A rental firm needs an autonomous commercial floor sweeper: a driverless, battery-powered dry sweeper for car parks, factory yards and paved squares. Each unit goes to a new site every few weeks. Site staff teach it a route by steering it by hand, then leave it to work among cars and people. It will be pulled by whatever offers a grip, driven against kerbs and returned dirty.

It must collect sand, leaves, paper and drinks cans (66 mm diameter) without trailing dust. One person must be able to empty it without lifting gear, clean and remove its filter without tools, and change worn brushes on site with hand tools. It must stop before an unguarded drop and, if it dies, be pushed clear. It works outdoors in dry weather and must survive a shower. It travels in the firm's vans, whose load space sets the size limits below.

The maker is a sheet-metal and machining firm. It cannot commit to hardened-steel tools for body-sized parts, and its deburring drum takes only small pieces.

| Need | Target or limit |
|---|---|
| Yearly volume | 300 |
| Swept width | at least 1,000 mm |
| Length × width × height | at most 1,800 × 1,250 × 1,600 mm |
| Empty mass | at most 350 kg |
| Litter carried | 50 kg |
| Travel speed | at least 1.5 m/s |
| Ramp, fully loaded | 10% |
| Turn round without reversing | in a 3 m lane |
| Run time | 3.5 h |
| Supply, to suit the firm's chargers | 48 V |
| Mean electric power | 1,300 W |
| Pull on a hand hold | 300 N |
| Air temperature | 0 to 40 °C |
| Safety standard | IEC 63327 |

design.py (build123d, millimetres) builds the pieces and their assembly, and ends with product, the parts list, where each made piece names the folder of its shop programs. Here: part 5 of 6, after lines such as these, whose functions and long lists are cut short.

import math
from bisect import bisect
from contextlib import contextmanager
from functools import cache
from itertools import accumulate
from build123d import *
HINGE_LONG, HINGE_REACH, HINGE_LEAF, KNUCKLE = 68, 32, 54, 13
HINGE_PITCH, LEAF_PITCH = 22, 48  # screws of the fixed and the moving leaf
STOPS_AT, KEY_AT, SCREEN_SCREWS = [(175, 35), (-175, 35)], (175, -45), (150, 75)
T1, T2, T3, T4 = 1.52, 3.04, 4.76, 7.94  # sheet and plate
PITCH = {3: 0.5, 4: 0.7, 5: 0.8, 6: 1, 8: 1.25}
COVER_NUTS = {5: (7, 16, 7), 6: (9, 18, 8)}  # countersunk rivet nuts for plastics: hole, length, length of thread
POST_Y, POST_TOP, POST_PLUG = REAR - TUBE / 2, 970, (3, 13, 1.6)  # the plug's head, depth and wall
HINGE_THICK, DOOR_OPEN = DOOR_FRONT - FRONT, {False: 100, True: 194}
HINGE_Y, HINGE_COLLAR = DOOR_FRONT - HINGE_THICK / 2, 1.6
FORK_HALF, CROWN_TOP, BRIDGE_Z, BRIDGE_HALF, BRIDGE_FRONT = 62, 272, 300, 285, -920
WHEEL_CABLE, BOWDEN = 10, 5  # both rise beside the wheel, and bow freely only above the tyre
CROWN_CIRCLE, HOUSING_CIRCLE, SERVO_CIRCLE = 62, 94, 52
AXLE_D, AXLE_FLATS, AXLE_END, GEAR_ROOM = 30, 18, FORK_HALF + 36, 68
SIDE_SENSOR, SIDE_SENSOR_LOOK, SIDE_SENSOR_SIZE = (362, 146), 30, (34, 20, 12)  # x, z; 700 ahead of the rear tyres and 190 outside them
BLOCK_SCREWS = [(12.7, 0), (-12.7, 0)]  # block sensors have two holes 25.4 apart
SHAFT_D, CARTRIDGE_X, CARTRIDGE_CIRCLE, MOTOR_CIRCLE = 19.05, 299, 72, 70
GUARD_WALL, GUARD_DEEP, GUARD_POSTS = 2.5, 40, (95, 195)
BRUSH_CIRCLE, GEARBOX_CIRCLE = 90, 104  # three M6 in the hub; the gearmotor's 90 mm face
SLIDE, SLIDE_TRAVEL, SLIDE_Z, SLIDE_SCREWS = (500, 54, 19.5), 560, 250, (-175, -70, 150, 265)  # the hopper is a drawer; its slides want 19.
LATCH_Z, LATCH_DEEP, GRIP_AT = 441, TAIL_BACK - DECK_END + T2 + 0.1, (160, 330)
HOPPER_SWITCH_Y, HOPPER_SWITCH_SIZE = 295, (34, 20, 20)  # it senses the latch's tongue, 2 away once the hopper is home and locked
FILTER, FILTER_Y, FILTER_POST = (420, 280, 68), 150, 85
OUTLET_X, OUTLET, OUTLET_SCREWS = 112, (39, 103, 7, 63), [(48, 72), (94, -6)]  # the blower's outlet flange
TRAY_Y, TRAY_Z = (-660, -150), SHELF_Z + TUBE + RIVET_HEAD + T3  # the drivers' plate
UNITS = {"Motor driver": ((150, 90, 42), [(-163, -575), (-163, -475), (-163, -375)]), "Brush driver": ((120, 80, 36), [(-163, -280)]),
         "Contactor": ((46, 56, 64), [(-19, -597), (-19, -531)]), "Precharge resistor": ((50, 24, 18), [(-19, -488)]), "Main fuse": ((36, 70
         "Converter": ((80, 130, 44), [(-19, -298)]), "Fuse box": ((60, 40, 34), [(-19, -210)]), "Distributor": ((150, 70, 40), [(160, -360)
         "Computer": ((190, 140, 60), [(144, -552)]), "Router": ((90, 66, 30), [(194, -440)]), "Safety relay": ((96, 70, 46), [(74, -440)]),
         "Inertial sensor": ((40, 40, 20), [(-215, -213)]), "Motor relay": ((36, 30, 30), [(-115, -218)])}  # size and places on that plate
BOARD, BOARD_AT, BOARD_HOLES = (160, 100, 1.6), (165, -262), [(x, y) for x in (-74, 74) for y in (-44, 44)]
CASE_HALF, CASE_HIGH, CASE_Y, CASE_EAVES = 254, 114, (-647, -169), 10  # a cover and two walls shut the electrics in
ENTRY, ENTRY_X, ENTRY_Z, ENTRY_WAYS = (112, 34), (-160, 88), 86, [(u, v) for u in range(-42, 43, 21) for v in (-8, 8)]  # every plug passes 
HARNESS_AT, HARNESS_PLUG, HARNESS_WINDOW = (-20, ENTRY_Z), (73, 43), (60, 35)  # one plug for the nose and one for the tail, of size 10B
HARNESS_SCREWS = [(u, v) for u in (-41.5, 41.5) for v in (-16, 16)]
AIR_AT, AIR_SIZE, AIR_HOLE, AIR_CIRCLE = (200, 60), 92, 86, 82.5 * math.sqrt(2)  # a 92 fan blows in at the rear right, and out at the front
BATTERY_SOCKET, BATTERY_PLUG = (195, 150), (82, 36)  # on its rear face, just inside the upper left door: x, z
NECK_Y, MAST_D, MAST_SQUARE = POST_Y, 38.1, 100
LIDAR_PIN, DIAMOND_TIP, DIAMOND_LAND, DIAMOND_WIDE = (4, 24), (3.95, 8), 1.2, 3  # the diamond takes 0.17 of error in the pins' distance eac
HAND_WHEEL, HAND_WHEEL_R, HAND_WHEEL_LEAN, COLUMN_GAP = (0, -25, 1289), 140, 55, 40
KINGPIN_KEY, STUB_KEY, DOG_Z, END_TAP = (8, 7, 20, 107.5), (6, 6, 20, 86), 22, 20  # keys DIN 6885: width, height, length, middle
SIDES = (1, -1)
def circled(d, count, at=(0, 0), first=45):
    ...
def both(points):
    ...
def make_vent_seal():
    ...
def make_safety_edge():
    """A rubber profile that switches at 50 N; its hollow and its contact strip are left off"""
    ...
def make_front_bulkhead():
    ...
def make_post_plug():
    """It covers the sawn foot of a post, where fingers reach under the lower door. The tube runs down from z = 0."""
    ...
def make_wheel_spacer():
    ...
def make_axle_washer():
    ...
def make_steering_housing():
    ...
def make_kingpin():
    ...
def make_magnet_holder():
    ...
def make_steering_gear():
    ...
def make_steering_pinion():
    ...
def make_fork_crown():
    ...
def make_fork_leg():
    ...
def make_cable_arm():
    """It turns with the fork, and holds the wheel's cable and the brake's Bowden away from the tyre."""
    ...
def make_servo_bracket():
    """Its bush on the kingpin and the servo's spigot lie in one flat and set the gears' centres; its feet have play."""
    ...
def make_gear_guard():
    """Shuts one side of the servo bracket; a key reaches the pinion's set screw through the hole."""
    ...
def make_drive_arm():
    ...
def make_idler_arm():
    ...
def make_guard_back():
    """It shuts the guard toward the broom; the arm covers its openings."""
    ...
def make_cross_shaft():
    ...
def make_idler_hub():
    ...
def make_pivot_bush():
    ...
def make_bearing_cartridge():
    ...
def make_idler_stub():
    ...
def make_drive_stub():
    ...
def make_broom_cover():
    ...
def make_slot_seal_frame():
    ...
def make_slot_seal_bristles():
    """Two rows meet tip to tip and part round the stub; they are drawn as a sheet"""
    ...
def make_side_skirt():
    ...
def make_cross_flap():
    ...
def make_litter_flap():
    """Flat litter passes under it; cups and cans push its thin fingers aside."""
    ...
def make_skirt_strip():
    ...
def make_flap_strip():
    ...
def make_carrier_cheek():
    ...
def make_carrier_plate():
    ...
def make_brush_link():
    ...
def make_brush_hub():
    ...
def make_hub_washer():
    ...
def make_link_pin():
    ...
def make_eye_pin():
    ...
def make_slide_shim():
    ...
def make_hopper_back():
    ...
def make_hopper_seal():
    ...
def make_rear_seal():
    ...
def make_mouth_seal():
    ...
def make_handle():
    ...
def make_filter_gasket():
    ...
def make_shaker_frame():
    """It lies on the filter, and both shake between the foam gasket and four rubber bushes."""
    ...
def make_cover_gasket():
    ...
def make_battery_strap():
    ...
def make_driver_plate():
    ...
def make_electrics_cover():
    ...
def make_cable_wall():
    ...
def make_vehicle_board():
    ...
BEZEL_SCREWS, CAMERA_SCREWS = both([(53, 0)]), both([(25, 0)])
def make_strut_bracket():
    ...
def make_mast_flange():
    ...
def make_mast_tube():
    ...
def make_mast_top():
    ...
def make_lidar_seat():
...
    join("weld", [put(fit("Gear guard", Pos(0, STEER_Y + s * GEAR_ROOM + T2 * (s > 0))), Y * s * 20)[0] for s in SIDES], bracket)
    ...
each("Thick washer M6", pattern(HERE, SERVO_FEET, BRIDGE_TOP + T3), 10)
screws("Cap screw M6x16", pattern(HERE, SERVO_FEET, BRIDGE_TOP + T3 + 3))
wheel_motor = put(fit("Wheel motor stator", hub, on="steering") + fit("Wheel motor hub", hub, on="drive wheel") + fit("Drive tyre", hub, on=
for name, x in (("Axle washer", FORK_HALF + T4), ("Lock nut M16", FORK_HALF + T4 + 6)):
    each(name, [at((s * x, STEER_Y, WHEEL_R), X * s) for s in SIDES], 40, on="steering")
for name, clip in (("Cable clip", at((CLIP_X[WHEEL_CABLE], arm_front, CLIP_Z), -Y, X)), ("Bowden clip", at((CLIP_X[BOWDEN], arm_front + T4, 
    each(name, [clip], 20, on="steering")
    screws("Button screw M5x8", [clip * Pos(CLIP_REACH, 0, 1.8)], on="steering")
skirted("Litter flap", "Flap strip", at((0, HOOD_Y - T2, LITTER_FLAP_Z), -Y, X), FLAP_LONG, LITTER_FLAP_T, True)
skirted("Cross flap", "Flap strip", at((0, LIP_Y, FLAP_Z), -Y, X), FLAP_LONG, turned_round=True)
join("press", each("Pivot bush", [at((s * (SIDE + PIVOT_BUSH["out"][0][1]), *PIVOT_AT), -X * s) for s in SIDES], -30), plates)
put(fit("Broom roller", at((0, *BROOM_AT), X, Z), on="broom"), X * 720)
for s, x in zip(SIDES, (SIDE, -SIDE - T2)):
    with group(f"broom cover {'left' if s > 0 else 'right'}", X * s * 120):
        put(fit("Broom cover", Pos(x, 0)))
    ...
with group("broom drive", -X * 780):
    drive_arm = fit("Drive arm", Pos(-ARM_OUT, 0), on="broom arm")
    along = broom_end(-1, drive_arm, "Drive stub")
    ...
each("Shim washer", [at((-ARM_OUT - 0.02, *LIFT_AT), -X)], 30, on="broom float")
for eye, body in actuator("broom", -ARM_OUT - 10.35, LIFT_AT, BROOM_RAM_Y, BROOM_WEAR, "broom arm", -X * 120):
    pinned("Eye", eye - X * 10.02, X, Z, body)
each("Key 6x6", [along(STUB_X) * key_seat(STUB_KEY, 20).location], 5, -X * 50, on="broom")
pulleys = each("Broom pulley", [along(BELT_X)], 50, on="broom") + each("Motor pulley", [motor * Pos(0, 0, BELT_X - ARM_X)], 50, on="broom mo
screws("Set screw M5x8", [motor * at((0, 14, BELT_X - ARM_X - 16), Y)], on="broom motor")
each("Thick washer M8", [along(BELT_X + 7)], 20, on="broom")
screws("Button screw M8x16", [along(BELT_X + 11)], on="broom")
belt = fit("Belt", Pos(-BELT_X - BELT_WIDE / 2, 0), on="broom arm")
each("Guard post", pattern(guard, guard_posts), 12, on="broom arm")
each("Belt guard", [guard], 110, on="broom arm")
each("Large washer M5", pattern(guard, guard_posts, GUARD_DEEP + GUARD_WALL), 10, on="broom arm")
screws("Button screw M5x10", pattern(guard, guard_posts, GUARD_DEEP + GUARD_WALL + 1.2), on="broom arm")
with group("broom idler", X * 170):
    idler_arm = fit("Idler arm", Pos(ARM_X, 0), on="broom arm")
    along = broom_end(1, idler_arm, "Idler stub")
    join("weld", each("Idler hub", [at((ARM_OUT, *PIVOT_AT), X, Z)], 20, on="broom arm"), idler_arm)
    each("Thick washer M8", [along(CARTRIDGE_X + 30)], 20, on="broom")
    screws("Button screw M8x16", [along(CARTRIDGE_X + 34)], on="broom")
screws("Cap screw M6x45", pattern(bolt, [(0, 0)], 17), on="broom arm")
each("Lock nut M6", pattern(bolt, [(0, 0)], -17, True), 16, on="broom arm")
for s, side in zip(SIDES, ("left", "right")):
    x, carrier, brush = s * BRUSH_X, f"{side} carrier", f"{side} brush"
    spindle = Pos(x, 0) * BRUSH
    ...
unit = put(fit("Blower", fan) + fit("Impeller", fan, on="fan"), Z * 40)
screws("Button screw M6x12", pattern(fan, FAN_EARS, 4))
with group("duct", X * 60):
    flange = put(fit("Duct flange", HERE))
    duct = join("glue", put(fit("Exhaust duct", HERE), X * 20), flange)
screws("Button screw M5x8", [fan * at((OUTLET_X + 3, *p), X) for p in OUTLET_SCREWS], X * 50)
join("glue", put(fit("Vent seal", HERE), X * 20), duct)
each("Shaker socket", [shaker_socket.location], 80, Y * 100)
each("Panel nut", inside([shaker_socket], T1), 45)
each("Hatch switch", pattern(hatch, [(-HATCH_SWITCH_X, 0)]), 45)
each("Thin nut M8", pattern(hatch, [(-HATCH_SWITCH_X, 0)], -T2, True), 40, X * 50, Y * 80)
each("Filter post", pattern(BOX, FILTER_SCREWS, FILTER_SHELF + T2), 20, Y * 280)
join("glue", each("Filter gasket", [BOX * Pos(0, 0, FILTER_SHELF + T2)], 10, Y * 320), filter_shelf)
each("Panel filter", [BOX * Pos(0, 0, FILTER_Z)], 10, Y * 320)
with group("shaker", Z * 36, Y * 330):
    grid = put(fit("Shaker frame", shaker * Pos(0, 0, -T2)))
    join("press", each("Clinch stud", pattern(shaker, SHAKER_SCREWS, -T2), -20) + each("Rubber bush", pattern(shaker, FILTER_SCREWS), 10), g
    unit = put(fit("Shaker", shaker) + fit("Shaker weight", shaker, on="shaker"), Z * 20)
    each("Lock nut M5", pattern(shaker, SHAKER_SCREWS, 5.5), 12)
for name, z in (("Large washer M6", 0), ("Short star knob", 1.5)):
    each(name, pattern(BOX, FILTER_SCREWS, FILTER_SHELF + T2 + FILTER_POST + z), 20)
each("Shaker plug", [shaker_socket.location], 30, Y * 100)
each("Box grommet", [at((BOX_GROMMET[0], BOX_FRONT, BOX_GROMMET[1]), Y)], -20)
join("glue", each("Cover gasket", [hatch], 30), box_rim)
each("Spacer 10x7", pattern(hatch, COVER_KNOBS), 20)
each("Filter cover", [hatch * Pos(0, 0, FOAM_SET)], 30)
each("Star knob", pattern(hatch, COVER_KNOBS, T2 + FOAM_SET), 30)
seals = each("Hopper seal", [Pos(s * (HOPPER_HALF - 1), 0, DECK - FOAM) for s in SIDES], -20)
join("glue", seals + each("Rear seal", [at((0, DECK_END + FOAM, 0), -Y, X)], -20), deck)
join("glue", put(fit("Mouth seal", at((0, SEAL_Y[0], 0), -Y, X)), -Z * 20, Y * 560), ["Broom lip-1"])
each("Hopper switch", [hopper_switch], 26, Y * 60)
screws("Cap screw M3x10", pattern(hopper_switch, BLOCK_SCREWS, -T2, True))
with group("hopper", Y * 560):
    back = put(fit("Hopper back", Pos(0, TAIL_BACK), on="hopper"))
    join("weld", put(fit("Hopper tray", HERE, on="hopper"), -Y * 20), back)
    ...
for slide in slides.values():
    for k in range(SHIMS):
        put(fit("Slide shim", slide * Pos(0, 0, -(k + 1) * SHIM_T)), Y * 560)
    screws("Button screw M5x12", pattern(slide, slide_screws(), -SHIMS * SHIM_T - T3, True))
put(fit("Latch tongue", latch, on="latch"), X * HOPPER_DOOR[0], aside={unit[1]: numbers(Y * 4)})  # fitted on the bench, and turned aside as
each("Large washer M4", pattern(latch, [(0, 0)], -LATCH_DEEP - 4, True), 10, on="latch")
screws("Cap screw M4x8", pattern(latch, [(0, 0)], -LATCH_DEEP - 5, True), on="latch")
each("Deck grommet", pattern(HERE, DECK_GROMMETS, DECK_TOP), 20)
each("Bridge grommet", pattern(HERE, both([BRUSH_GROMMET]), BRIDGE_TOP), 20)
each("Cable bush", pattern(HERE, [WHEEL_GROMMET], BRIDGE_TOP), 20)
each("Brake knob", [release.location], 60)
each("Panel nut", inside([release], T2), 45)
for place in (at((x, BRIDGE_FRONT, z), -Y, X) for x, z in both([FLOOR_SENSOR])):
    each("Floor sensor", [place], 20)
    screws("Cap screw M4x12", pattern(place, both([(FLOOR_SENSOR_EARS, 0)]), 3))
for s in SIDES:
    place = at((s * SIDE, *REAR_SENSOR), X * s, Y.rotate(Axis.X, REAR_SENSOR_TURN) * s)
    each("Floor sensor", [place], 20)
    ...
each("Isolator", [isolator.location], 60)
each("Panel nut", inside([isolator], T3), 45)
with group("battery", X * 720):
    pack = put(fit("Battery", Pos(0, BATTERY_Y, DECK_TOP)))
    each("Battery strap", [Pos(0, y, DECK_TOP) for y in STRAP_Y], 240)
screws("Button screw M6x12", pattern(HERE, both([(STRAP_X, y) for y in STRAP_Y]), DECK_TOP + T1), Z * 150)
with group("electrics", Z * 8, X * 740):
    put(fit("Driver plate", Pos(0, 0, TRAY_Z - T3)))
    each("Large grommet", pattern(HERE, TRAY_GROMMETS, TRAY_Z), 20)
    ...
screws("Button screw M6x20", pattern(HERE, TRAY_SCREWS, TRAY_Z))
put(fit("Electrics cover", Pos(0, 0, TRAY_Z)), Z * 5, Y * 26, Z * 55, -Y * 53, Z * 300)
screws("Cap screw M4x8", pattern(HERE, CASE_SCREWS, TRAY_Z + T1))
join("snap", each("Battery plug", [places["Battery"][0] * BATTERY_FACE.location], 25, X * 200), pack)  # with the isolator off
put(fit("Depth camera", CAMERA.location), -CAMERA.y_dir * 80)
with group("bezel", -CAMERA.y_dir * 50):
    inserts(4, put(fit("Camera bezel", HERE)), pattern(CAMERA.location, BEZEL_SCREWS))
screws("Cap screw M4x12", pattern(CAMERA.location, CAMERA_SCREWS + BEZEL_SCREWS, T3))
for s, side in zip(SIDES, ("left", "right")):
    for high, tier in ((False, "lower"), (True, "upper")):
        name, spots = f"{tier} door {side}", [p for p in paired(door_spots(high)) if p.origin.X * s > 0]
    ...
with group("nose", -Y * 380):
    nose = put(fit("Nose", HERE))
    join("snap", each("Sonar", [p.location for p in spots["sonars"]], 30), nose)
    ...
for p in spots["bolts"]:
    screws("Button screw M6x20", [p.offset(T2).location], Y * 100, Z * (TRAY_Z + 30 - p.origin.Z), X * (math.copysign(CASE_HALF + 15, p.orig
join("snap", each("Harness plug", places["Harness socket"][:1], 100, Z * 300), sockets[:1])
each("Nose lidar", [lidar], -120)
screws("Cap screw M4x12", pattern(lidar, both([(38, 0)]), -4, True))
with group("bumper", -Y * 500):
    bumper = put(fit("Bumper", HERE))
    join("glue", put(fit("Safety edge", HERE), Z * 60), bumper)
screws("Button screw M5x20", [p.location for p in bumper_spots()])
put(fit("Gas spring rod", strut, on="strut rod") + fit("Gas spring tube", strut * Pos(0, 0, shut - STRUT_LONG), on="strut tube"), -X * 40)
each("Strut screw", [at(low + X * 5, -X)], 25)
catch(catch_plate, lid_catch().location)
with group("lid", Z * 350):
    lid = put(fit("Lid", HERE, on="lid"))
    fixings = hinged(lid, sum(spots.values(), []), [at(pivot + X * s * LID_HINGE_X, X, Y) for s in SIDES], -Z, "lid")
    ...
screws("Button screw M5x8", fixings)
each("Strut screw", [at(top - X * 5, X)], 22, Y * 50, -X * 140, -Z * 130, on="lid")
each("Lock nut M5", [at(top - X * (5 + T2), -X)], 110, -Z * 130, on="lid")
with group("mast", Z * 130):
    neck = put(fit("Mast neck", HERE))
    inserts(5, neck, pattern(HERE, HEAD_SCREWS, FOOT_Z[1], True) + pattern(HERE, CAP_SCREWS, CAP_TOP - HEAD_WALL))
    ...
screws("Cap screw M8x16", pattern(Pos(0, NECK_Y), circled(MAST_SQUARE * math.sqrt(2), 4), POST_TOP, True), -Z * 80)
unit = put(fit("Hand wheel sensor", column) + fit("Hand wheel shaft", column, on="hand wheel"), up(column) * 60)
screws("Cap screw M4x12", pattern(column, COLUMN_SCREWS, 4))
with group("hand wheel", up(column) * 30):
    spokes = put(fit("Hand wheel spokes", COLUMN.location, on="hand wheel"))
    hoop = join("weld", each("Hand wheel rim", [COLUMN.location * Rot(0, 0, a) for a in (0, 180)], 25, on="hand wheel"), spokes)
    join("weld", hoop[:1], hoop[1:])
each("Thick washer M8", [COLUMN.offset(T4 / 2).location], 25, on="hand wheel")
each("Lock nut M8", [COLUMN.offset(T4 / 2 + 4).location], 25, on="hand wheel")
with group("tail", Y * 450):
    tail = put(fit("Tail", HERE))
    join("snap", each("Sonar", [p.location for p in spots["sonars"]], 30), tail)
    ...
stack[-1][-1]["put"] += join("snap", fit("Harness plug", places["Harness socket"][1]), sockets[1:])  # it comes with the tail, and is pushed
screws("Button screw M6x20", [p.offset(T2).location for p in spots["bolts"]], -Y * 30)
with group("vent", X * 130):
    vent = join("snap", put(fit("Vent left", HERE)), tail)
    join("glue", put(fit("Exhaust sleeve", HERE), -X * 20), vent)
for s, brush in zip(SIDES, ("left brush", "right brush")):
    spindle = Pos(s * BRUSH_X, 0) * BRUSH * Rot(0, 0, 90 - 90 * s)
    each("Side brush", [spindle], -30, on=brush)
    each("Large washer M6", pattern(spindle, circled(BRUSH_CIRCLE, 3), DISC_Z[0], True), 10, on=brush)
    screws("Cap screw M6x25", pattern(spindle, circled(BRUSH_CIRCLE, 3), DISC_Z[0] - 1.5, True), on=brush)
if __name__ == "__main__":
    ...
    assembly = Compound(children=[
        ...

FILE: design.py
        *[place * make_front_bulkhead() for place in places["Front bulkhead"]],  # Front bulkhead
        *[place * make_hopper_back() for place in places["Hopper back"]],  # Hopper back
        *[place * make_fork_crown() for place in places["Fork crown"]],  # Fork crown
        *[place * make_fork_leg() for place in places["Fork leg"]],  # Fork leg
        *[place * make_cable_arm() for place in places["Cable arm"]],  # Cable arm
        *[place * make_servo_bracket() for place in places["Servo bracket"]],  # Servo bracket
        *[place * make_gear_guard() for place in places["Gear guard"]],  # Gear guard
        *[place * make_drive_arm() for place in places["Drive arm"]],  # Drive arm
        *[place * make_idler_arm() for place in places["Idler arm"]],  # Idler arm
        *[place * make_cross_shaft() for place in places["Cross shaft"]],  # Cross shaft
        *[place * make_idler_hub() for place in places["Idler hub"]],  # Idler hub
        *[place * make_broom_cover() for place in places["Broom cover"]],  # Broom cover
        *[place * make_carrier_plate() for place in places["Carrier plate"]],  # Carrier plate
        *[place * make_carrier_cheek() for place in places["Carrier cheek"]],  # Carrier cheek
        *[place * make_handle() for place in places["Handle"]],  # Handle
        *[place * make_mast_flange() for place in places["Mast flange"]],  # Mast flange
        *[place * make_mast_tube() for place in places["Mast tube"]],  # Mast tube
        *[place * make_mast_top() for place in places["Mast top"]],  # Mast top
        *[place * make_column_cheek() for place in places["Column cheek"]],  # Column cheek
        *[place * make_column_plate() for place in places["Column plate"]],  # Column plate
        *[place * make_hand_wheel_rim() for place in places["Hand wheel rim"]],  # Hand wheel rim
        *[place * make_hand_wheel_spokes() for place in places["Hand wheel spokes"]],  # Hand wheel spokes
        *[place * make_skirt_strip() for place in places["Skirt strip"]],  # Skirt strip
        *[place * make_flap_strip() for place in places["Flap strip"]],  # Flap strip
        *[place * make_shaker_frame() for place in places["Shaker frame"]],  # Shaker frame
        *[place * make_battery_strap() for place in places["Battery strap"]],  # Battery strap
        *[place * make_guard_back() for place in places["Guard back"]],  # Guard back
        *[place * make_slide_shim() for place in places["Slide shim"]],  # Slide shim
        *[place * make_strut_bracket() for place in places["Strut bracket"]],  # Strut bracket
        *[place * make_steering_housing() for place in places["Steering housing"]],  # Steering housing
        *[place * make_wheel_spacer() for place in places["Wheel spacer"]],  # Wheel spacer
        *[place * make_axle_washer() for place in places["Axle washer"]],  # Axle washer
        *[place * make_hub_washer() for place in places["Hub washer"]],  # Hub washer
        *[place * make_electrics_cover() for place in places["Electrics cover"]],  # Electrics cover
        *[place * make_cable_wall() for place in places["Cable wall"]],  # Cable wall
        *[place * make_kingpin() for place in places["Kingpin"]],  # Kingpin
        *[place * make_steering_gear() for place in places["Steering gear"]],  # Steering gear
        *[place * make_steering_pinion() for place in places["Steering pinion"]],  # Steering pinion
        *[place * make_drive_stub() for place in places["Drive stub"]],  # Drive stub
        *[place * make_idler_stub() for place in places["Idler stub"]],  # Idler stub
        *[place * make_link_pin() for place in places["Link pin"]],  # Link pin
        *[place * make_eye_pin() for place in places["Eye pin"]],  # Eye pin
        *[place * make_bearing_cartridge() for place in places["Bearing cartridge"]],  # Bearing cartridge
        *[place * make_brush_hub() for place in places["Brush hub"]],  # Brush hub
        *[place * make_brush_link() for place in places["Brush link"]],  # Brush link
        *[place * make_magnet_holder() for place in places["Magnet holder"]],  # Magnet holder
        *[place * make_driver_plate() for place in places["Driver plate"]],  # Driver plate
        *[place * make_pivot_bush() for place in places["Pivot bush"]],  # Pivot bush
        *[place * make_lidar_seat() for place in places["Lidar seat"]],  # Lidar seat
        *[place * make_vehicle_board() for place in places["Vehicle board"]],  # Vehicle board
        *[place * make_side_skirt() for place in places["Side skirt"]],  # Side skirt
        *[place * make_cross_flap() for place in places["Cross flap"]],  # Cross flap
        *[place * make_litter_flap() for place in places["Litter flap"]],  # Litter flap
        *[place * make_lidar_collar() for place in places["Lidar collar"]],  # Lidar collar
        *[place * make_hopper_seal() for place in places["Hopper seal"]],  # Hopper seal
        *[place * make_rear_seal() for place in places["Rear seal"]],  # Rear seal
        *[place * make_mouth_seal() for place in places["Mouth seal"]],  # Mouth seal
        *[place * make_filter_gasket() for place in places["Filter gasket"]],  # Filter gasket
        *[place * make_cover_gasket() for place in places["Cover gasket"]],  # Cover gasket
        *[place * make_nut(20, True) for place in places["Thin nut M20"]],  # Thin nut M20
        *[place * make_insert(4) for place in places["Insert M4"]],  # Insert M4
        *[place * make_insert(5) for place in places["Insert M5"]],  # Insert M5
        *[place * make_cover_nut(5) for place in places["Cover nut M5"]],  # Cover nut M5
        *[place * make_cover_nut(6) for place in places["Cover nut M6"]],  # Cover nut M6
        *[place * make_push_rivet() for place in places["Push rivet"]],  # Push rivet
        *[place * make_dowel(*LIDAR_PIN) for place in places["Lidar dowel"]],  # Lidar dowel
        *[place * make_diamond_pin() for place in places["Diamond pin"]],  # Diamond pin
        *[place * make_post_plug() for place in places["Post plug"]],  # Post plug
        *[place * make_dowel(8, 56) for place in places["Dog pin"]],  # Dog pin
        *[place * make_nut(6, True) for place in places["Thin nut M6"]],  # Thin nut M6
        *[place * make_nut(8, True) for place in places["Thin nut M8"]],  # Thin nut M8
        *[place * make_dowel(5, 16) for place in places["Clinch stud"]],  # Clinch stud
        *[place * make_e_clip(8, 16, 1) for place in places["Link clip"]],  # Link clip
        *[place * make_e_clip(5, 11, 0.7) for place in places["Eye clip"]],  # Eye clip
        *[place * make_magnet() for place in places["Encoder magnet"]],  # Encoder magnet
        *[place * make_washer(4.3, 12, 1) for place in places["Large washer M4"]],  # Large washer M4
        *[place * make_washer(5.3, 15, 1.2) for place in places["Large washer M5"]],  # Large washer M5
        *[place * make_washer(6.4, 20, 1.5) for place in places["Large washer M6"]],  # Large washer M6
        *[place * make_washer(8.4, 24, 2) for place in places["Large washer M8"]],  # Large washer M8
        *[place * make_washer(6.4, 17, 3) for place in places["Thick washer M6"]],  # Thick washer M6
        *[place * make_washer(8.4, 23, 4) for place in places["Thick washer M8"]],  # Thick washer M8
        *[place * make_washer(12, 24, 4) for place in places["Rubber washer"]],  # Rubber washer
        *[place * make_washer(7, 13, 0.3) for place in places["Shim washer"]],  # Shim washer
        *[place * make_washer(8.4, 12, 11) for place in places["Spacer 12x11"]],  # Spacer 12x11
        *[place * make_washer(6.4, 10, 7) for place in places["Spacer 10x7"]],  # Spacer 10x7
        *[place * make_weld_nut(4, 7, 3.5) for place in places["Weld nut M4"]],  # Weld nut M4
        *[place * make_weld_nut(6, 10, 5) for place in places["Weld nut M6"]],  # Weld nut M6
        *[place * make_rivet_nut() for place in places["Rivet nut"]],  # Rivet nut
        *[place * make_circlip() for place in places["Circlip 47"]],  # Circlip 47
        *[place * make_key(*KINGPIN_KEY[:3]) for place in places["Key 8x7"]],  # Key 8x7
        *[place * make_key(*STUB_KEY[:3]) for place in places["Key 6x6"]],  # Key 6x6
        *[place * make_taper_cup() for place in places["Taper cup"]],  # Taper cup
        *[place * make_taper_cone() for place in places["Taper cone"]],  # Taper cone
        *[place * make_shaft_seal() for place in places["Shaft seal"]],  # Shaft seal
        *[place * make_flanged_bush(10, 7) for place in places["Link bush"]],  # Link bush
        *[place * make_flanged_bush(16, 6) for place in places["Pilot bush"]],  # Pilot bush
        *[place * make_rubber_bush() for place in places["Rubber bush"]],  # Rubber bush
        *[place * make_shoulder_screw(6, 5, 9.5, (3.86, 2.4), 10, 4.5, 2.4) for place in places["Strut screw"]],  # Strut screw
        *[place * make_nut(22, True) for place in places["Panel nut"]],  # Panel nut
        *[place * make_standoff(3, 5.5, 10, 6, 7) for place in places["Standoff"]],  # Standoff
        *[place * make_standoff(5, 8, GUARD_DEEP, 7, 11) for place in places["Guard post"]],  # Guard post
        *[place * make_standoff(6, 10, FILTER_POST, 10, 16) for place in places["Filter post"]],  # Filter post
        *[place * make_star_knob(20) for place in places["Star knob"]],  # Star knob
        *[place * make_star_knob(15) for place in places["Short star knob"]],  # Short star knob
        *[place * make_grommet(20, T1, 4) for place in places["Box grommet"]],  # Box grommet
        *[place * make_grommet(20, T2, 15) for place in places["Deck grommet"]],  # Deck grommet
        *[place * make_grommet(32, T3, 27) for place in places["Large grommet"]],  # Large grommet
        *[place * make_grommet(32, T4, 27) for place in places["Bridge grommet"]],  # Bridge grommet
        *[place * make_cable_bush() for place in places["Cable bush"]],  # Cable bush
        *[place * make_cable_clip(WHEEL_CABLE) for place in places["Cable clip"]],  # Cable clip
        *[place * make_cable_clip(BOWDEN) for place in places["Bowden clip"]],  # Bowden clip
        *[place * make_cable_entry() for place in places["Cable entry"]],  # Cable entry
        *[place * make_harness_socket() for place in places["Harness socket"]],  # Harness socket
        *[place * make_plug(*HARNESS_PLUG) for place in places["Harness plug"]],  # Harness plug
        *[place * make_plug(*BATTERY_PLUG) for place in places["Battery plug"]],  # Battery plug
        *[place * make_shaker_socket() for place in places["Shaker socket"]],  # Shaker socket
        *[place * make_shaker_plug() for place in places["Shaker plug"]],  # Shaker plug
        *[place * make_case_fan() for place in places["Case fan"]],  # Case fan
        *[place * make_outlet_filter() for place in places["Outlet filter"]],  # Outlet filter
        *[place * make_slot_seal_frame() for place in places["Slot seal frame"]],  # Slot seal frame
        *[place * make_slot_seal_bristles() for place in places["Slot seal bristles"]],  # Slot seal bristles
        *[place * make_vent_seal() for place in places["Vent seal"]],  # Vent seal
        *[place * make_slide_outer() for place in places["Slide outer rail"]],  # Slide outer rail
        *[place * make_slide_middle() for place in places["Slide middle rail"]],  # Slide middle rail
        *[place * make_slide_inner() for place in places["Slide inner rail"]],  # Slide inner rail
        *[place * make_hinge_fixed() for place in places["Hinge fixed leaf"]],  # Hinge fixed leaf
        *[place * make_hinge_moving() for place in places["Hinge moving leaf"]],  # Hinge moving leaf
        *[place * make_door_magnet() for place in places["Door magnet"]],  # Door magnet
        *[place * make_door_strike() for place in places["Door strike"]],  # Door strike

        *[place * make_lid_buffer() for place in places["Lid buffer"]],  # Lid buffer
        *[place * make_lid_knob() for place in places["Lid knob"]],  # Lid knob
        *[place * make_door_knob() for place in places["Door knob"]],  # Door knob
        *[place * make_strut_tube() for place in places["Gas spring tube"]],  # Gas spring tube
        *[place * make_strut_rod() for place in places["Gas spring rod"]],  # Gas spring rod
        *[place * make_latch_body() for place in places["Latch body"]],  # Latch body
        *[place * make_latch_knob() for place in places["Latch knob"]],  # Latch knob
        *[place * make_latch_tongue() for place in places["Latch tongue"]],  # Latch tongue
        *[place * make_rear_rim() for place in places["Rear rim"]],  # Rear rim
        *[place * make_rear_tyre() for place in places["Rear tyre"]],  # Rear tyre
        *[place * make_drive_stator() for place in places["Wheel motor stator"]],  # Wheel motor stator
        *[place * make_drive_hub() for place in places["Wheel motor hub"]],  # Wheel motor hub
        *[place * make_drive_tyre() for place in places["Drive tyre"]],  # Drive tyre
        *[place * make_servo() for place in places["Steering servo"]],  # Steering servo
        *[place * make_servo_shaft() for place in places["Steering servo shaft"]],  # Steering servo shaft
        *[place * make_steering_encoder() for place in places["Steering encoder"]],  # Steering encoder
        *[place * make_broom_roller() for place in places["Broom roller"]],  # Broom roller
        *[place * make_broom_motor() for place in places["Broom motor"]],  # Broom motor
        *[place * make_broom_motor_shaft() for place in places["Broom motor shaft"]],  # Broom motor shaft
        *[place * make_motor_pulley() for place in places["Motor pulley"]],  # Motor pulley
        *[place * make_broom_pulley() for place in places["Broom pulley"]],  # Broom pulley
        *[place * make_belt() for place in places["Belt"]],  # Belt
        *[place * make_actuator() for place in places["Actuator"]],  # Actuator
        *[place * make_actuator_rod() for place in places["Actuator rod"]],  # Actuator rod
        *[place * make_brush_motor() for place in places["Brush motor"]],  # Brush motor
        *[place * make_brush_motor_shaft() for place in places["Brush motor shaft"]],  # Brush motor shaft
        *[place * make_side_brush() for place in places["Side brush"]],  # Side brush
        *[place * make_blower() for place in places["Blower"]],  # Blower
        *[place * make_impeller() for place in places["Impeller"]],  # Impeller
        *[place * make_panel_filter() for place in places["Panel filter"]],  # Panel filter
        *[place * make_shaker() for place in places["Shaker"]],  # Shaker
        *[place * make_shaker_weight() for place in places["Shaker weight"]],  # Shaker weight
        *[place * make_battery() for place in places["Battery"]],  # Battery
        *[place * make_unit("Motor driver") for place in places["Motor driver"]],  # Motor driver
        *[place * make_unit("Brush driver") for place in places["Brush driver"]],  # Brush driver
        *[place * make_unit("Contactor") for place in places["Contactor"]],  # Contactor
        *[place * make_unit("Main fuse") for place in places["Main fuse"]],  # Main fuse
        *[place * make_unit("Converter") for place in places["Converter"]],  # Converter
        *[place * make_unit("Computer") for place in places["Computer"]],  # Computer
        *[place * make_unit("Router") for place in places["Router"]],  # Router
        *[place * make_unit("Safety relay") for place in places["Safety relay"]],  # Safety relay
        *[place * make_unit("Fuse box") for place in places["Fuse box"]],  # Fuse box
        *[place * make_unit("Distributor") for place in places["Distributor"]],  # Distributor
        *[place * make_unit("Precharge resistor") for place in places["Precharge resistor"]],  # Precharge resistor
        *[place * make_unit("Motor relay") for place in places["Motor relay"]],  # Motor relay
        *[place * make_unit("Inertial sensor") for place in places["Inertial sensor"]],  # Inertial sensor
        *[place * make_mast_lidar() for place in places["Mast lidar"]],  # Mast lidar
        *[place * make_beacon() for place in places["Beacon"]],  # Beacon
        *[place * make_nose_lidar() for place in places["Nose lidar"]],  # Nose lidar
        *[place * make_depth_camera() for place in places["Depth camera"]],  # Depth camera
        *[place * make_camera_cup(*flank_cup) for place in places["Flank camera"]],  # Flank camera
        *[place * make_camera_cup(*foot_cup) for place in places["Mast camera"]],  # Mast camera
        *[place * make_camera_cup(*rear_cup) for place in places["Rear camera"]],  # Rear camera
        *[place * make_floor_sensor() for place in places["Floor sensor"]],  # Floor sensor
        *[place * make_camera_cup(*far_cup) for place in places["Far floor sensor"]],  # Far floor sensor
        *[place * make_block_sensor(*SIDE_SENSOR_SIZE) for place in places["Side floor sensor"]],  # Side floor sensor
        *[place * make_block_sensor(*HOPPER_SWITCH_SIZE) for place in places["Hopper switch"]],  # Hopper switch
        *[place * make_hatch_switch() for place in places["Hatch switch"]],  # Hatch switch
        *[place * make_safety_edge() for place in places["Safety edge"]],  # Safety edge
        *[place * make_sonar() for place in places["Sonar"]],  # Sonar
        *[place * make_stop_button() for place in places["Stop button"]],  # Stop button
        *[place * make_key_switch() for place in places["Key switch"]],  # Key switch
        *[place * make_isolator() for place in places["Isolator"]],  # Isolator
        *[place * make_charge_socket() for place in places["Charge socket"]],  # Charge socket
        *[place * make_drive_lever() for place in places["Drive lever"]],  # Drive lever
        *[place * make_brake_knob() for place in places["Brake knob"]],  # Brake knob
        *[place * make_screen() for place in places["Screen"]],  # Screen
        *[place * make_wheel_sensor() for place in places["Hand wheel sensor"]],  # Hand wheel sensor
        *[place * make_wheel_sensor_shaft() for place in places["Hand wheel shaft"]],  # Hand wheel shaft
        *[place * make_bearing_ring(20, 28.6, 14) for place in places["6204 inner ring"]],  # 6204 inner ring
        *[place * make_bearing_ring(29.2, 47, 14) for place in places["6204 outer ring"]],  # 6204 outer ring
        *[place * make_bearing_ring(25, 33.6, 15) for place in places["6205 inner ring"]],  # 6205 inner ring
        *[place * make_bearing_ring(34.2, 52, 15) for place in places["6205 outer ring"]],  # 6205 outer ring
        *[place * make_screw("ISO7380", 5, 8) for place in places["Button screw M5x8"]],  # Button screw M5x8
        *[place * make_screw("ISO7380", 5, 10) for place in places["Button screw M5x10"]],  # Button screw M5x10
        *[place * make_screw("ISO7380", 5, 12) for place in places["Button screw M5x12"]],  # Button screw M5x12
        *[place * make_screw("ISO7380", 5, 16) for place in places["Button screw M5x16"]],  # Button screw M5x16
        *[place * make_screw("ISO7380", 5, 20) for place in places["Button screw M5x20"]],  # Button screw M5x20
        *[place * make_screw("ISO7380", 6, 12) for place in places["Button screw M6x12"]],  # Button screw M6x12
        *[place * make_screw("ISO7380", 6, 14) for place in places["Button screw M6x14"]],  # Button screw M6x14
        *[place * make_screw("ISO7380", 6, 16) for place in places["Button screw M6x16"]],  # Button screw M6x16
        *[place * make_screw("ISO7380", 6, 20) for place in places["Button screw M6x20"]],  # Button screw M6x20
        *[place * make_screw("ISO7380", 8, 16) for place in places["Button screw M8x16"]],  # Button screw M8x16
        *[place * make_screw("ISO4762", 3, 6) for place in places["Cap screw M3x6"]],  # Cap screw M3x6
        *[place * make_screw("ISO4762", 3, 10) for place in places["Cap screw M3x10"]],  # Cap screw M3x10
        *[place * make_screw("ISO4762", 4, 8) for place in places["Cap screw M4x8"]],  # Cap screw M4x8
        *[place * make_screw("ISO4762", 4, 12) for place in places["Cap screw M4x12"]],  # Cap screw M4x12
        *[place * make_screw("ISO4762", 5, 12) for place in places["Cap screw M5x12"]],  # Cap screw M5x12
        *[place * make_screw("ISO4762", 5, 16) for place in places["Cap screw M5x16"]],  # Cap screw M5x16
        *[place * make_screw("ISO4762", 6, 16) for place in places["Cap screw M6x16"]],  # Cap screw M6x16
        *[place * make_screw("ISO4762", 6, 20) for place in places["Cap screw M6x20"]],  # Cap screw M6x20
        *[place * make_screw("ISO4762", 6, 25) for place in places["Cap screw M6x25"]],  # Cap screw M6x25
        *[place * make_screw("ISO4762", 6, 45) for place in places["Cap screw M6x45"]],  # Cap screw M6x45
        *[place * make_screw("ISO4762", 8, 16) for place in places["Cap screw M8x16"]],  # Cap screw M8x16
        *[place * make_screw("ISO4762", 8, 20) for place in places["Cap screw M8x20"]],  # Cap screw M8x20
        *[place * make_screw("ISO4762", 8, 25) for place in places["Cap screw M8x25"]],  # Cap screw M8x25
        *[place * make_screw("ISO10642", 5, 20) for place in places["Countersunk screw M5x20"]],  # Countersunk screw M5x20
        *[place * make_nut(5) for place in places["Lock nut M5"]],  # Lock nut M5
        *[place * make_nut(6) for place in places["Lock nut M6"]],  # Lock nut M6
        *[place * make_nut(8) for place in places["Lock nut M8"]],  # Lock nut M8
        *[place * make_nut(16) for place in places["Lock nut M16"]],  # Lock nut M16
        *[place * make_screw("ISO4026", 5, 8) for place in places["Set screw M5x8"]],  # Set screw M5x8
        *[place * make_washer(21, 37, 3) for place in places["Washer M20"]],  # Washer M20
    ])

    # ================================================================ what each piece is
    def made(material, finish, names):
        return {name: {"folder": name.lower().replace(" ", "_"), "material": material, "finish": finish} for name in names.split(", ")}

    def bought(what, material, finish, grams, *threads, **more):
        return {"bought": what, "material": material, "finish": finish, "grams": grams, **({"threads": sum(threads, [])} if threads else {}), **more}

    def thread(d, a, b, male=False):
        return [{"male": male, "d": d, "pitch": {**PITCH, 16: 2, 22: 1.5}[d], "from": list(a), "to": list(b)}]

    def tapped(d, points, z0, z1):
        return [t for p in points for t in thread(d, (*p, z0), (*p, z1))]

    def stud(d, z0, z1):
        return thread(d, (0, 0, z0), (0, 0, z1), True)

    CENTRE, BLACK, BARREL = [(0, 0)], "black plastic", stud(22, 0, -16)
    WHEEL_MOTOR = "geared brushless wheel motor 250 x 76, 48 V 800 W, 24:1, with encoder, spring brake of 4 N m (96 at the wheel) and its hand release"
    REAR_WHEEL = "solid rubber wheel 250 x 75 on an aluminium centre, bored for two 6205"
    SERVO = "servo motor 48 V 200 W with encoder, second shaft end and 50:1 planetary gearbox"
    BROOM_MOTOR = "brushless motor 48 V 800 W 3000 rpm with Hall sensors"
    BRUSH_MOTOR = "right-angle gear motor 48 V 90 W, 18:1, IP55"
    ACTUATOR = "linear actuator with position feedback, 12 V 3 A, 1500 N, 6 mm/s, 100 of stroke"
    BLOWER, SHAKER = "centrifugal blower with EC motor 48 V 250 W", "vibration motor 12 V 60 W"
    TAPER, HINGE = "single-row taper roller bearing 30206", "enclosure hinge 68 x 54, stainless, with one tapped leaf"
    GAS_SPRING = "gas spring with eyes 6/15, stroke 150, length 365, 200 N"
    RUNNER = "heavy telescopic ball slide 54 x 19 x 500, 560 of travel, with stops and detent, tapped M5, 90 kg a pair"
    LATCH, WHEEL_SENSOR = "quarter-turn latch M22 with wing knob and detent", "steer-by-wire input unit 12 V with friction brake"
    BRUSH_SEAL = "framed brush seal 178 x 112, two rows of nylon bristles"
    pieces = {
        **made("HDPE", "white plastic", "Nose, Tail, Upper door left, Upper door right, Lower door left, Lower door right"),
        **made("HDPE", BLACK, "Lid, Litter bin"), **made("ABS", BLACK, "Mast foot, Mast neck, Mast cap, Bumper, Belt guard, Exhaust duct, Exhaust sleeve, Duct flange"),
        **made("PA12", BLACK, "Vent left, Vent right"), **made("PA12", "white plastic", "Camera bezel"),
        **made("mild steel S235", "dark grey paint", "Deck, Side plate, Rear bulkhead, Broom hood, Broom lip, Bumper bar, Battery stop, Lift lug, Lug pad, Axle brace, Catch plate, Isolator tab, Post, Cross tube, Shelf tube, Top rail, Mast plate, Strut lug, "
               "Steering bridge, Steering lug, Camera post, Lidar bracket, Frame cheek, Filter box, Filter box front, Filter shelf, Filter box rim, Hopper tray"),
        **made("mild steel S235", "white paint", "Front bulkhead, Hopper back, Filter cover"),
        **made("mild steel S235", "black paint", "Fork crown, Fork leg, Cable arm, Servo bracket, Gear guard, Drive arm, Idler arm, Cross shaft, Idler hub, Broom cover, Skirt strip, Carrier plate, Carrier cheek, Handle, "
               "Mast flange, Mast tube, Mast top, Column cheek, Column plate, Hand wheel rim, Hand wheel spokes"),
        **made("mild steel S235", "zinc steel", "Flap strip, Shaker frame, Battery strap, Guard back, Slide shim, Strut bracket, Steering housing, Wheel spacer, Axle washer, Hub washer, Stub axle"),
        **made("steel C45", "blackened steel", "Kingpin, Steering gear, Steering pinion, Drive stub, Idler stub, Link pin"), **made("alloy steel 42CrMo4", "blackened steel", "Eye pin"),
        **made("aluminium 6061-T6", "aluminium", "Bearing cartridge, Brush hub, Brush link, Magnet holder, Lidar seat"), **made("aluminium 5052-H32", "aluminium", "Driver plate, Electrics cover, Cable wall"),
        **made("phosphor bronze", "bronze", "Pivot bush"), **made("FR4", "green plastic", "Vehicle board"),
        **made("rubber EPDM", "black rubber", "Side skirt, Cross flap, Litter flap, Lidar collar"), **made("foam", "black rubber", "Hopper seal, Rear seal, Mouth seal, Filter gasket, Cover gasket"),
        **{name: {"bought": f"{standard} {name.split()[-1]}"} for name in places for kind, standard in
           (("Cap screw", "ISO4762"), ("Button screw", "ISO7380"), ("Countersunk screw", "ISO10642"), ("Set screw", "ISO4026"), ("Lock nut", "ISO7040"), ("Washer", "ISO7089")) if name.startswith(kind)},
        "Button screw M5x20": {"bought": "ISO7380 M5x20", "finish": "chrome"}, "Lock nut M16": {"bought": "ISO7040 M16", "finish": "zinc steel"},
        **{f"{size} {race} ring": {"bought": f"BEARING {size} 2RS"} for size in (6204, 6205) for race in ("inner", "outer")},
        "Thin nut M20": {"bought": "ISO4035 M20x1.5"}, "Insert M4": {"bought": "INSERT M4x8"}, "Insert M5": {"bought": "INSERT M5x8"}, "Lidar dowel": {"bought": "ISO2338 4x24"}, "Dog pin": {"bought": "ISO2338 8x56"},
        "Thin nut M6": {"bought": "ISO4035 M6"}, "Thin nut M8": {"bought": "ISO4035 M8"}, "Clinch stud": {"bought": "STUD M5x16"}, "Link clip": {"bought": "DIN6799 8"}, "Eye clip": {"bought": "DIN6799 5"},
        "Encoder magnet": bought("NdFeB encoder magnet 6 x 3, magnetised across its diameter, nickel-plated", "steel", "steel", 0.6),
        "Diamond pin": bought("shouldered diamond locating pin 4 x 24, shank 3 p6, tip 3.95 x 8 with lands of 1.2, hardened", "steel", "steel", 2),
        "Large washer M4": bought("large or penny washer ISO7093 M4, 12 x 1, zinc steel", "steel", "zinc steel", 0.8),
        "Large washer M5": bought("large or penny washer ISO7093 M5, 15 x 1.2, zinc steel", "steel", "zinc steel", 1.5),
        "Large washer M6": bought("large or penny washer M6, 20 x 1.5, zinc steel", "steel", "zinc steel", 3.3),
        "Large washer M8": bought("large or penny washer ISO7093 M8, 24 x 2, zinc steel", "steel", "zinc steel", 6.2),
        "Thick washer M6": bought("hardened washer DIN 6340, 6.4 x 17 x 3", "steel", "blackened steel", 4.6),
        "Thick washer M8": bought("hardened washer DIN 6340, 8.4 x 23 x 4", "steel", "blackened steel", 11),
        "Rubber washer": bought("rubber washer 12 x 24 x 4, EPDM", "rubber EPDM", "black rubber", 1.6),
        "Shim washer": bought("shim washer DIN 988, 7 x 13 x 0.3", "steel", "steel", 0.2),
        "Spacer 12x11": bought("steel spacer sleeve 8.4 x 12 x 11", "steel", "zinc steel", 5),
        "Spacer 10x7": bought("steel spacer sleeve 6.4 x 10 x 7", "steel", "zinc steel", 2.5),
        "Weld nut M4": bought("square weld nut DIN 928 M4", "mild steel", "dark grey paint", 1, tapped(4, CENTRE, 0, 3.5)),
        "Weld nut M6": bought("square weld nut DIN 928 M6", "mild steel", "dark grey paint", 2.8, tapped(6, CENTRE, 0, 5)),
        "Rivet nut": bought("blind rivet nut M6, flat head, sheet 0.5-3, steel", "steel", "zinc steel", 4.3, tapped(6, CENTRE, -7.5, -14)),
        **{f"Cover nut M{d}": bought(f"slotted blind rivet nut M{d} for plastics, countersunk, wall 3-5.5, steel", "steel", "zinc steel", grams, tapped(d, CENTRE, deep - long, -long))
           for (d, (_, long, deep)), grams in zip(COVER_NUTS.items(), (2.3, 4.8))},
        "Post plug": bought("ribbed tube end plug for tube 25.4 x 25.4 x 2-3.4", "polyethylene", BLACK, 3.5),
        "Push rivet": bought("push-in rivet 4 for a grip of 8, nylon", "PA6", BLACK, 0.3),
        "Circlip 47": bought("bore circlip DIN 472 47 x 1.75, groove 49.5 x 1.85", "spring steel", "blackened steel", 7, flexible=True),
        "Key 8x7": bought("parallel key DIN6885 A 8 x 7 x 20, steel C45", "steel C45", "steel", 8),
        "Key 6x6": bought("parallel key DIN6885 A 6 x 6 x 20, steel C45", "steel C45", "steel", 5),
        "Taper cup": bought(TAPER, "bearing steel 100Cr6", "steel", 76), "Taper cone": bought(TAPER, "bearing steel 100Cr6", "steel", 154),
        "Shaft seal": bought("rotary shaft seal 40 x 62 x 7, type A, nbr", "rubber NBR", "black rubber", 18),
        "Link bush": bought("flanged plain bush 10 x 12 x 7, flange 18, plastic", "acetal (POM)", "grey plastic", 0.6),
        "Pilot bush": bought("flanged plain bush 16 x 18 x 6, flange 24, plastic", "acetal (POM)", "grey plastic", 0.8),
        "Rubber bush": bought("vibration bush 12 x 16 with a collar 22 x 8, 40 Shore", "rubber", "black rubber", 2.5),
        "Strut screw": bought("shoulder screw 6 x 10, M5, ISO 7379, 12.9", "steel", "blackened steel", 6, stud(5, 0, -9.5)),
        "Panel nut": bought("panel nut M22 x 1.5, 26 across flats", "brass", "chrome", 9, tapped(22, CENTRE, 0, 5)),
        "Standoff": bought("hexagon standoff M3 x 10, male and female", "brass", "brass", 2, stud(3, 0, -6), tapped(3, CENTRE, 10, 3)),
        "Guard post": bought("hexagon standoff M5 x 40, male and female", "steel", "zinc steel", 17, stud(5, 0, -7), tapped(5, CENTRE, 40, 29)),
        "Filter post": bought("hexagon standoff M6 x 85, male and female", "steel", "zinc steel", 56, stud(6, 0, -10), tapped(6, CENTRE, FILTER_POST, FILTER_POST - 16)),
        "Star knob": bought("star knob 32 with stud M6 x 20", "PA6", BLACK, 17, stud(6, 0, -20)), "Short star knob": bought("star knob 32 with stud M6 x 15", "PA6", BLACK, 16, stud(6, 0, -15)),
        "Box grommet": bought("sealing grommet for a 4 mm cable and a 20 mm hole in 1.5 mm sheet, push-in", "rubber", "black rubber", 2),
        "Deck grommet": bought("rubber grommet for a 20 mm hole in 3 mm sheet, push-in", "rubber", "black rubber", 2),
        "Large grommet": bought("rubber grommet for a 32 mm hole in 5 mm sheet, push-in", "rubber", "black rubber", 4),
        "Bridge grommet": bought("rubber grommet for a 32 mm hole in 8 mm sheet, push-in", "rubber", "black rubber", 5),
        "Cable bush": bought("slit gripping grommet for cables of 10 and 5 mm and a 32 mm hole in 8 mm sheet, push-in", "rubber", "black rubber", 11),
        "Cable clip": bought("rubber-lined P clip 10 x 12, M5", "steel", "zinc steel", 6),
        "Bowden clip": bought("rubber-lined P clip 5 x 12, M5", "steel", "zinc steel", 4),
        "Cable entry": bought("slit rubber cable entry 120 x 42 for ten cables with plugs, snap-in", "rubber EPDM", "black rubber", 32),
        "Harness socket": bought("bulkhead socket size 10B, 50 signal contacts and two of 40 A", "PA6", "grey plastic", 120, tapped(4, HARNESS_SCREWS, 0, 7)),
        "Harness plug": bought("latching plug size 10B, 50 signal contacts and two of 40 A", "PA6", "grey plastic", 140),
        "Battery plug": bought("latching battery plug 80 V 160 A, finger-proof, with two data contacts", "PA6", "grey plastic", 220),
        "Shaker socket": bought("sealed panel socket M22, two poles, 12 V 10 A", "PA6", BLACK, 25, BARREL, stud(22, 13, 3)),
        "Shaker plug": bought("sealed keyed plug with a coupling ring M22, two poles, 12 V 10 A", "PA6", BLACK, 22, tapped(22, CENTRE, 4, 13)),
        "Case fan": bought("filter fan 92 x 92, 12 V 3 W, 40 m3/h through its mat and an outlet filter", "ABS", BLACK, 150, tapped(4, circled(AIR_CIRCLE, 4), 0, 9)),
        "Outlet filter": bought("outlet filter 92 x 92 with a washable mat", "ABS", BLACK, 45, tapped(4, circled(AIR_CIRCLE, 4), 0, 9)),
        "Slot seal frame": bought(BRUSH_SEAL, "PA6", BLACK, 100), "Slot seal bristles": bought(BRUSH_SEAL, "PA6", BLACK, 18, flexible=True),
        "Vent seal": bought("self-adhesive foam sealing tape 10 x 4", "foam", "black rubber", 3),
        "Slide outer rail": bought(RUNNER, "steel", "zinc steel", 1300, tapped(5, slide_screws(), 0, 5)), "Slide middle rail": bought(RUNNER, "steel", "zinc steel", 800),
        "Slide inner rail": bought(RUNNER, "steel", "zinc steel", 850, tapped(5, slide_screws(), SLIDE[2], 14)),
        "Hinge fixed leaf": bought(HINGE, "stainless steel 304", "white paint", 85, *(thread(5, (-HINGE_REACH, -HINGE_THICK / 2, z), (-HINGE_REACH, HINGE_COLLAR, z)) for z in (HINGE_PITCH / 2, -HINGE_PITCH / 2))),
        "Hinge moving leaf": bought(HINGE, "stainless steel 304", "white paint", 100),
        "Door magnet": bought("magnetic catch 20, 60 N, with a safety reed contact 12 V, on a post with stud M6", "steel", "zinc steel", 50, stud(6, 7.5, -15)),
        "Door strike": bought("strike disc 28 with stud M5", "steel", "zinc steel", 17, stud(5, 0, -16)),
        "Lid buffer": bought("push-in rubber buffer 18 x 3", "rubber", "black rubber", 1.2),
        "Lid knob": bought("mushroom knob 38 with stud M5", "PA6", BLACK, 15, stud(5, 0, -16)),
        "Door knob": bought("mushroom knob 20 with stud M5", "PA6", "white plastic", 6, stud(5, 0, -15)),
        "Gas spring tube": bought(GAS_SPRING, "steel", "black paint", 90), "Gas spring rod": bought(GAS_SPRING, "steel", "chrome", 47),
        "Latch body": bought(LATCH, "zinc", "chrome", 38, stud(22, 0, -12)), "Latch knob": bought(LATCH, "zinc", "black paint", 45, tapped(4, CENTRE, -LATCH_DEEP - 3.8, -4)),
        "Latch tongue": bought("ramped tongue 30 for a quarter-turn latch", "steel", "zinc steel", 18),
        "Rear rim": bought(REAR_WHEEL, "aluminium", "chrome", 1250), "Rear tyre": bought(REAR_WHEEL, "rubber", "black rubber", 2000),
        "Wheel motor stator": bought(WHEEL_MOTOR, "steel", "black paint", 7000, *(stud(16, s * AXLE_END, s * (FORK_HALF + 8)) for s in SIDES)),
        "Wheel motor hub": bought(WHEEL_MOTOR, "aluminium", "aluminium", 3200), "Drive tyre": bought(WHEEL_MOTOR, "rubber", "black rubber", 2000),
        "Steering servo": bought(SERVO, "steel and aluminium", "black paint", 2300, tapped(5, circled(SERVO_CIRCLE, 4), 0, 10)), "Steering servo shaft": bought(SERVO, "steel", "steel", 110),
        "Steering encoder": bought("absolute magnetic encoder 12 V, 14 bit, CAN", "aluminium", "aluminium", 45),
        "Broom roller": bought("roller broom 280 x 580, polypropylene bristles", "PP", "dark grey plastic", 3200),
        "Broom motor": bought(BROOM_MOTOR, "steel and aluminium", "black paint", 4200, tapped(6, circled(MOTOR_CIRCLE, 4), 0, -12)), "Broom motor shaft": bought(BROOM_MOTOR, "steel", "steel", 180),
        "Motor pulley": bought("timing pulley HTD 5M, 16 teeth, for a 20 belt, bore 12 with keyway", "steel", "blackened steel", 95, thread(5, (0, 15.5, -16), (0, 6, -16))),
        "Broom pulley": bought("timing pulley HTD 5M, 88 teeth, for a 20 belt, bore 20 with keyway", "aluminium", "aluminium", 370),
        "Belt": bought("timing belt round-tooth 5 mm, 20 wide, endless, 835 long, 167 teeth", "rubber", "black rubber", 68),
        "Actuator": bought(ACTUATOR, "aluminium and zinc", "aluminium", 723), "Actuator rod": bought(ACTUATOR, "stainless steel", "chrome", 277),
        "Brush motor": bought(BRUSH_MOTOR, "steel and aluminium", "black paint", 2900, tapped(6, circled(GEARBOX_CIRCLE, 4), 0, 14)),
        "Brush motor shaft": bought(BRUSH_MOTOR, "steel", "steel", 260, tapped(6, CENTRE, SHAFT_END, SHAFT_END + 16)),
        "Side brush": bought("side brush 470, nylon bristles, three holes on a 90 circle", "PA6", BLACK, 1100),
        "Blower": bought(BLOWER, "aluminium", "aluminium", 2100, *(thread(5, (OUTLET_X, *p), (OUTLET_X - 6, *p)) for p in OUTLET_SCREWS)), "Impeller": bought(BLOWER, "aluminium", "aluminium", 400),
        "Panel filter": bought("pleated polyester panel filter 420 x 280 x 68, 3.6 m2", "PET", "white plastic", 1900),
        "Shaker": bought(SHAKER, "steel and aluminium", "black paint", 1100), "Shaker weight": bought(SHAKER, "steel", "steel", 135),
        "Battery": bought("LiFePO4 battery 51.2 V 100 Ah, 100 A and 200 A for 10 s, with a 125 A fuse, protection, thermistors, management on CAN and a finger-proof socket", "steel", "blue paint", 45000),
        "Motor driver": bought("brushless motor driver 48 V 50 A, CAN, with brake output, safe stop input and encoder output", "aluminium", "aluminium", 650),
        "Brush driver": bought("two-channel DC motor driver 48 V 2 x 10 A, CAN, with safe stop input", "aluminium", "aluminium", 380),
        "Contactor": bought("contactor 48 V 125 A, coil 12 V, with a mirror contact", "PA6", BLACK, 320), "Main fuse": bought("slow fuse 100 A 58 V in its holder", "PA6", BLACK, 90),
        "Converter": bought("DC converter 48 V to 12 V 30 A", "aluminium", "aluminium", 700), "Computer": bought("fanless navigation computer 12 V 60 W", "aluminium", "black paint", 1900),
        "Router": bought("Ethernet switch and 4G router 12 V 6 W", "aluminium", "black paint", 220),
        "Safety relay": bought("configurable two-channel safety relay 12 V, CAN, with 32 inputs, a monitor of speed and direction for two axes, and eight timed outputs", "PA6", "yellow plastic", 330),
        "Fuse box": bought("fuse box 12 V with a negative bar and fuses of 1, 3, 3, 5, 7.5 and 15 A", "PA6", BLACK, 70), "Inertial sensor": bought("inertial sensor 12 V, CAN", "aluminium", "aluminium", 55),
        "Distributor": bought("covered bus bar distributor 58 V 150 A with fuses of 10, 15, 15, 40 and 50 A, and of 15 and 40 A on a second bar", "PA6", BLACK, 450),
        "Precharge resistor": bought("resistor 22 ohm 50 W in an aluminium case", "aluminium", "aluminium", 30), "Motor relay": bought("relay 12 V 20 A with guided contacts", "PA6", BLACK, 45),
        "Safety edge": bought("self-adhesive rubber safety edge 20 x 15, 12 V, with a monitored contact strip", "rubber EPDM", "black rubber", 380),
        "Floor sensor": bought("time-of-flight drop sensor 12 V 1 W with a switching output", "ABS", BLACK, 30),
        "Far floor sensor": bought("push-in laser drop sensor 25, 12 V 1 W, 4 m, with a switching output", "ABS", "white plastic", 20),

        "Side floor sensor": bought("laser drop sensor 34 x 20 x 12, 12 V 1 W, with a switching output", "ABS", BLACK, 20, tapped(3, BLOCK_SCREWS, 0, 8)),
        "Hopper switch": bought("inductive safety switch 34 x 20 x 20, 12 V, range 3, two outputs", "PA6", "yellow plastic", 35, tapped(3, BLOCK_SCREWS, 0, 8)),
        "Hatch switch": bought("inductive safety switch M8 with a collar, 12 V, range 3, two outputs", "brass", "chrome", 18, stud(8, 0, -35)),
        "Rear camera": bought("push-in fisheye camera 46, 12 V 1 W", "ABS", BLACK, 50),
        "Drive lever": bought("hold-to-run finger lever M22, forward and reverse, 12 V, CAN, with an enabling contact", "PA6", BLACK, 60, BARREL),
        "Brake knob": bought("twist-lock pull knob M22 with Bowden cable and two NC contacts that open as it is pulled", "PA6", "yellow plastic", 120, BARREL),
        "Mast lidar": bought("16-line lidar 12 V 8 W, 103 x 72", "aluminium", "#141c3c plastic", 830, tapped(6, CENTRE, 0, 9)),
        "Beacon": bought("LED beacon 12 V 6 W, amber", "PC", "#d9a410 plastic", 180, tapped(6, CENTRE, 0, 16)),
        "Nose lidar": bought("2D lidar 12 V 4 W, 270 degrees, with protective field outputs", "PC", "#141c3c plastic", 250),
        "Depth camera": bought("depth camera USB 5 V 3 W", "aluminium", "black paint", 75, tapped(4, both([(CAMERA_SCREWS[0][0], 0)]), 0, -9)),
        "Flank camera": bought("push-in fisheye camera 56, 12 V 1 W", "ABS", BLACK, 60), "Mast camera": bought("push-in fisheye camera 46, 12 V 1 W", "ABS", BLACK, 50),
        "Sonar": bought("push-in ultrasonic sensor 20, 12 V, LIN, addressed by its place in the string", "ABS", "white plastic", 12),
        "Stop button": bought("emergency stop button M22, two NC contacts", "PA6", "red plastic", 60, BARREL), "Key switch": bought("key switch M22, 12 V 2 A: off, automatic, by hand, and sprung reset", "zinc", "chrome", 70, BARREL),
        "Isolator": bought("battery isolator switch 48 V 125 A, M22", "PA6", "red plastic", 140, BARREL), "Charge socket": bought("charging socket 58 V 30 A, M22, with a pilot contact and a sprung cap", "PA6", BLACK, 60, BARREL),
        "Screen": bought("touch screen 7 inch, 12 V 6 W", "ABS", BLACK, 520, tapped(4, both([(SCREEN_SCREWS[0] / 2, s * SCREEN_SCREWS[1] / 2) for s in SIDES]), 0, 9)),
        "Hand wheel sensor": bought(WHEEL_SENSOR, "aluminium", "black paint", 330), "Hand wheel shaft": bought(WHEEL_SENSOR, "steel", "steel", 120, stud(8, COLUMN_GAP + 19, COLUMN_GAP + 4.5))}

    # ================================================================ harness
    def cable(d, *corners, end=None, bend=5, finish="black rubber"):
        """A cable round its corners, bent to so many diameters; end is a moving body and the corners that it carries."""
        way = [("frame", Vector(p)) for p in corners] + [(end[0], Vector(p)) for p in (end or ())[1:]]
        runs = [b - a for (_, a), (_, b) in zip(way, way[1:])]
        through = [(*way[0], runs[0])]
        for (body, p), a, b in zip(way[1:], runs, runs[1:]):
            reach = min(bend * d, 0.48 * a.length if a is not runs[0] else 0.95 * a.length, 0.48 * b.length if b is not runs[-1] else 0.95 * b.length)
            through += [(body, p - a.normalized() * reach, a), (body, p + b.normalized() * reach, b)]
        return {"d": d, "finish": finish, "through": [[body, numbers(p), numbers(run.normalized())] for body, p, run in (*through, (*way[-1], runs[-1]))]}

    taken, inner_leads = {}, []
    gates = {y: [(s * (x + u), TRAY_Z + ENTRY_Z + v) for x in ENTRY_X for u, v in ENTRY_WAYS] for y, s in zip(CASE_Y, SIDES)}

    def next_way(name, k, rows):
        taken[name, k] = taken.get((name, k), -1) + 1
        column, row = divmod(taken[name, k], rows)
        return column, row - (rows - 1) / 2

    def plug(name, k=0):
        """The next free way of a unit's socket."""
        (long, _, high), (x, y) = UNITS[name][0], UNITS[name][1][k]
        rows, pitch = {"Safety relay": (3, 6), "Fuse box": (2, 10)}.get(name, (2, 12))
        column, row = next_way(name, k, rows)
        return x + (column + 0.6) * pitch - 0.35 * long, y + 22 / rows * row, TRAY_Z + high

    def header(u, v):
        """A socket on the vehicle board."""
        return BOARD_AT[0] + u, BOARD_AT[1] + v, TRAY_Z + 10 + BOARD[2]

    def link(d, a, b, **more):
        """A cable between two sockets under the cover."""
        lane = max(TRAY_Z + 72 + sum(taken.values()) % 5 * 6, max(a[2], b[2]) + 3.2 * d)
        return cable(d, a, (*a[:2], lane), (*b[:2], lane), b, **more)

    def leaving(socket, y, x, out):
        """From a socket through the free cable entry that lies nearest to x, and on as far as out."""
        x, z = gate = min(gates[y], key=lambda gate: abs(gate[0] - x) - gate[1] / 100)
        gates[y].remove(gate)
        return socket, (*socket[:2], z), (x, y + math.copysign(36, y - out), z), (x, out, z)

    def forward(socket, x, out=-725):
        return leaving(socket, CASE_Y[0], x, out)

    def rearward(socket, x, out=-138):
        return leaving(socket, CASE_Y[1], x, out)

    def lead(name, k, *points):
        """Points of a placed copy, in the product's frame."""
        return [(places[name][k] * Pos(*p)).position for p in points]

    def behind(name, k, depth, run=25):
        return lead(name, k, (0, 0, -depth - run), (0, 0, -depth))

    def cup_depth(cup):
        return 30 + cup[0] / 2 * math.tan(math.radians(cup[1]))

    def up_the_mast(x):
        return (x, NECK_Y - 32, 900), (x, NECK_Y - 32, POST_TOP - 4), (x, NECK_Y, POST_TOP + 22)
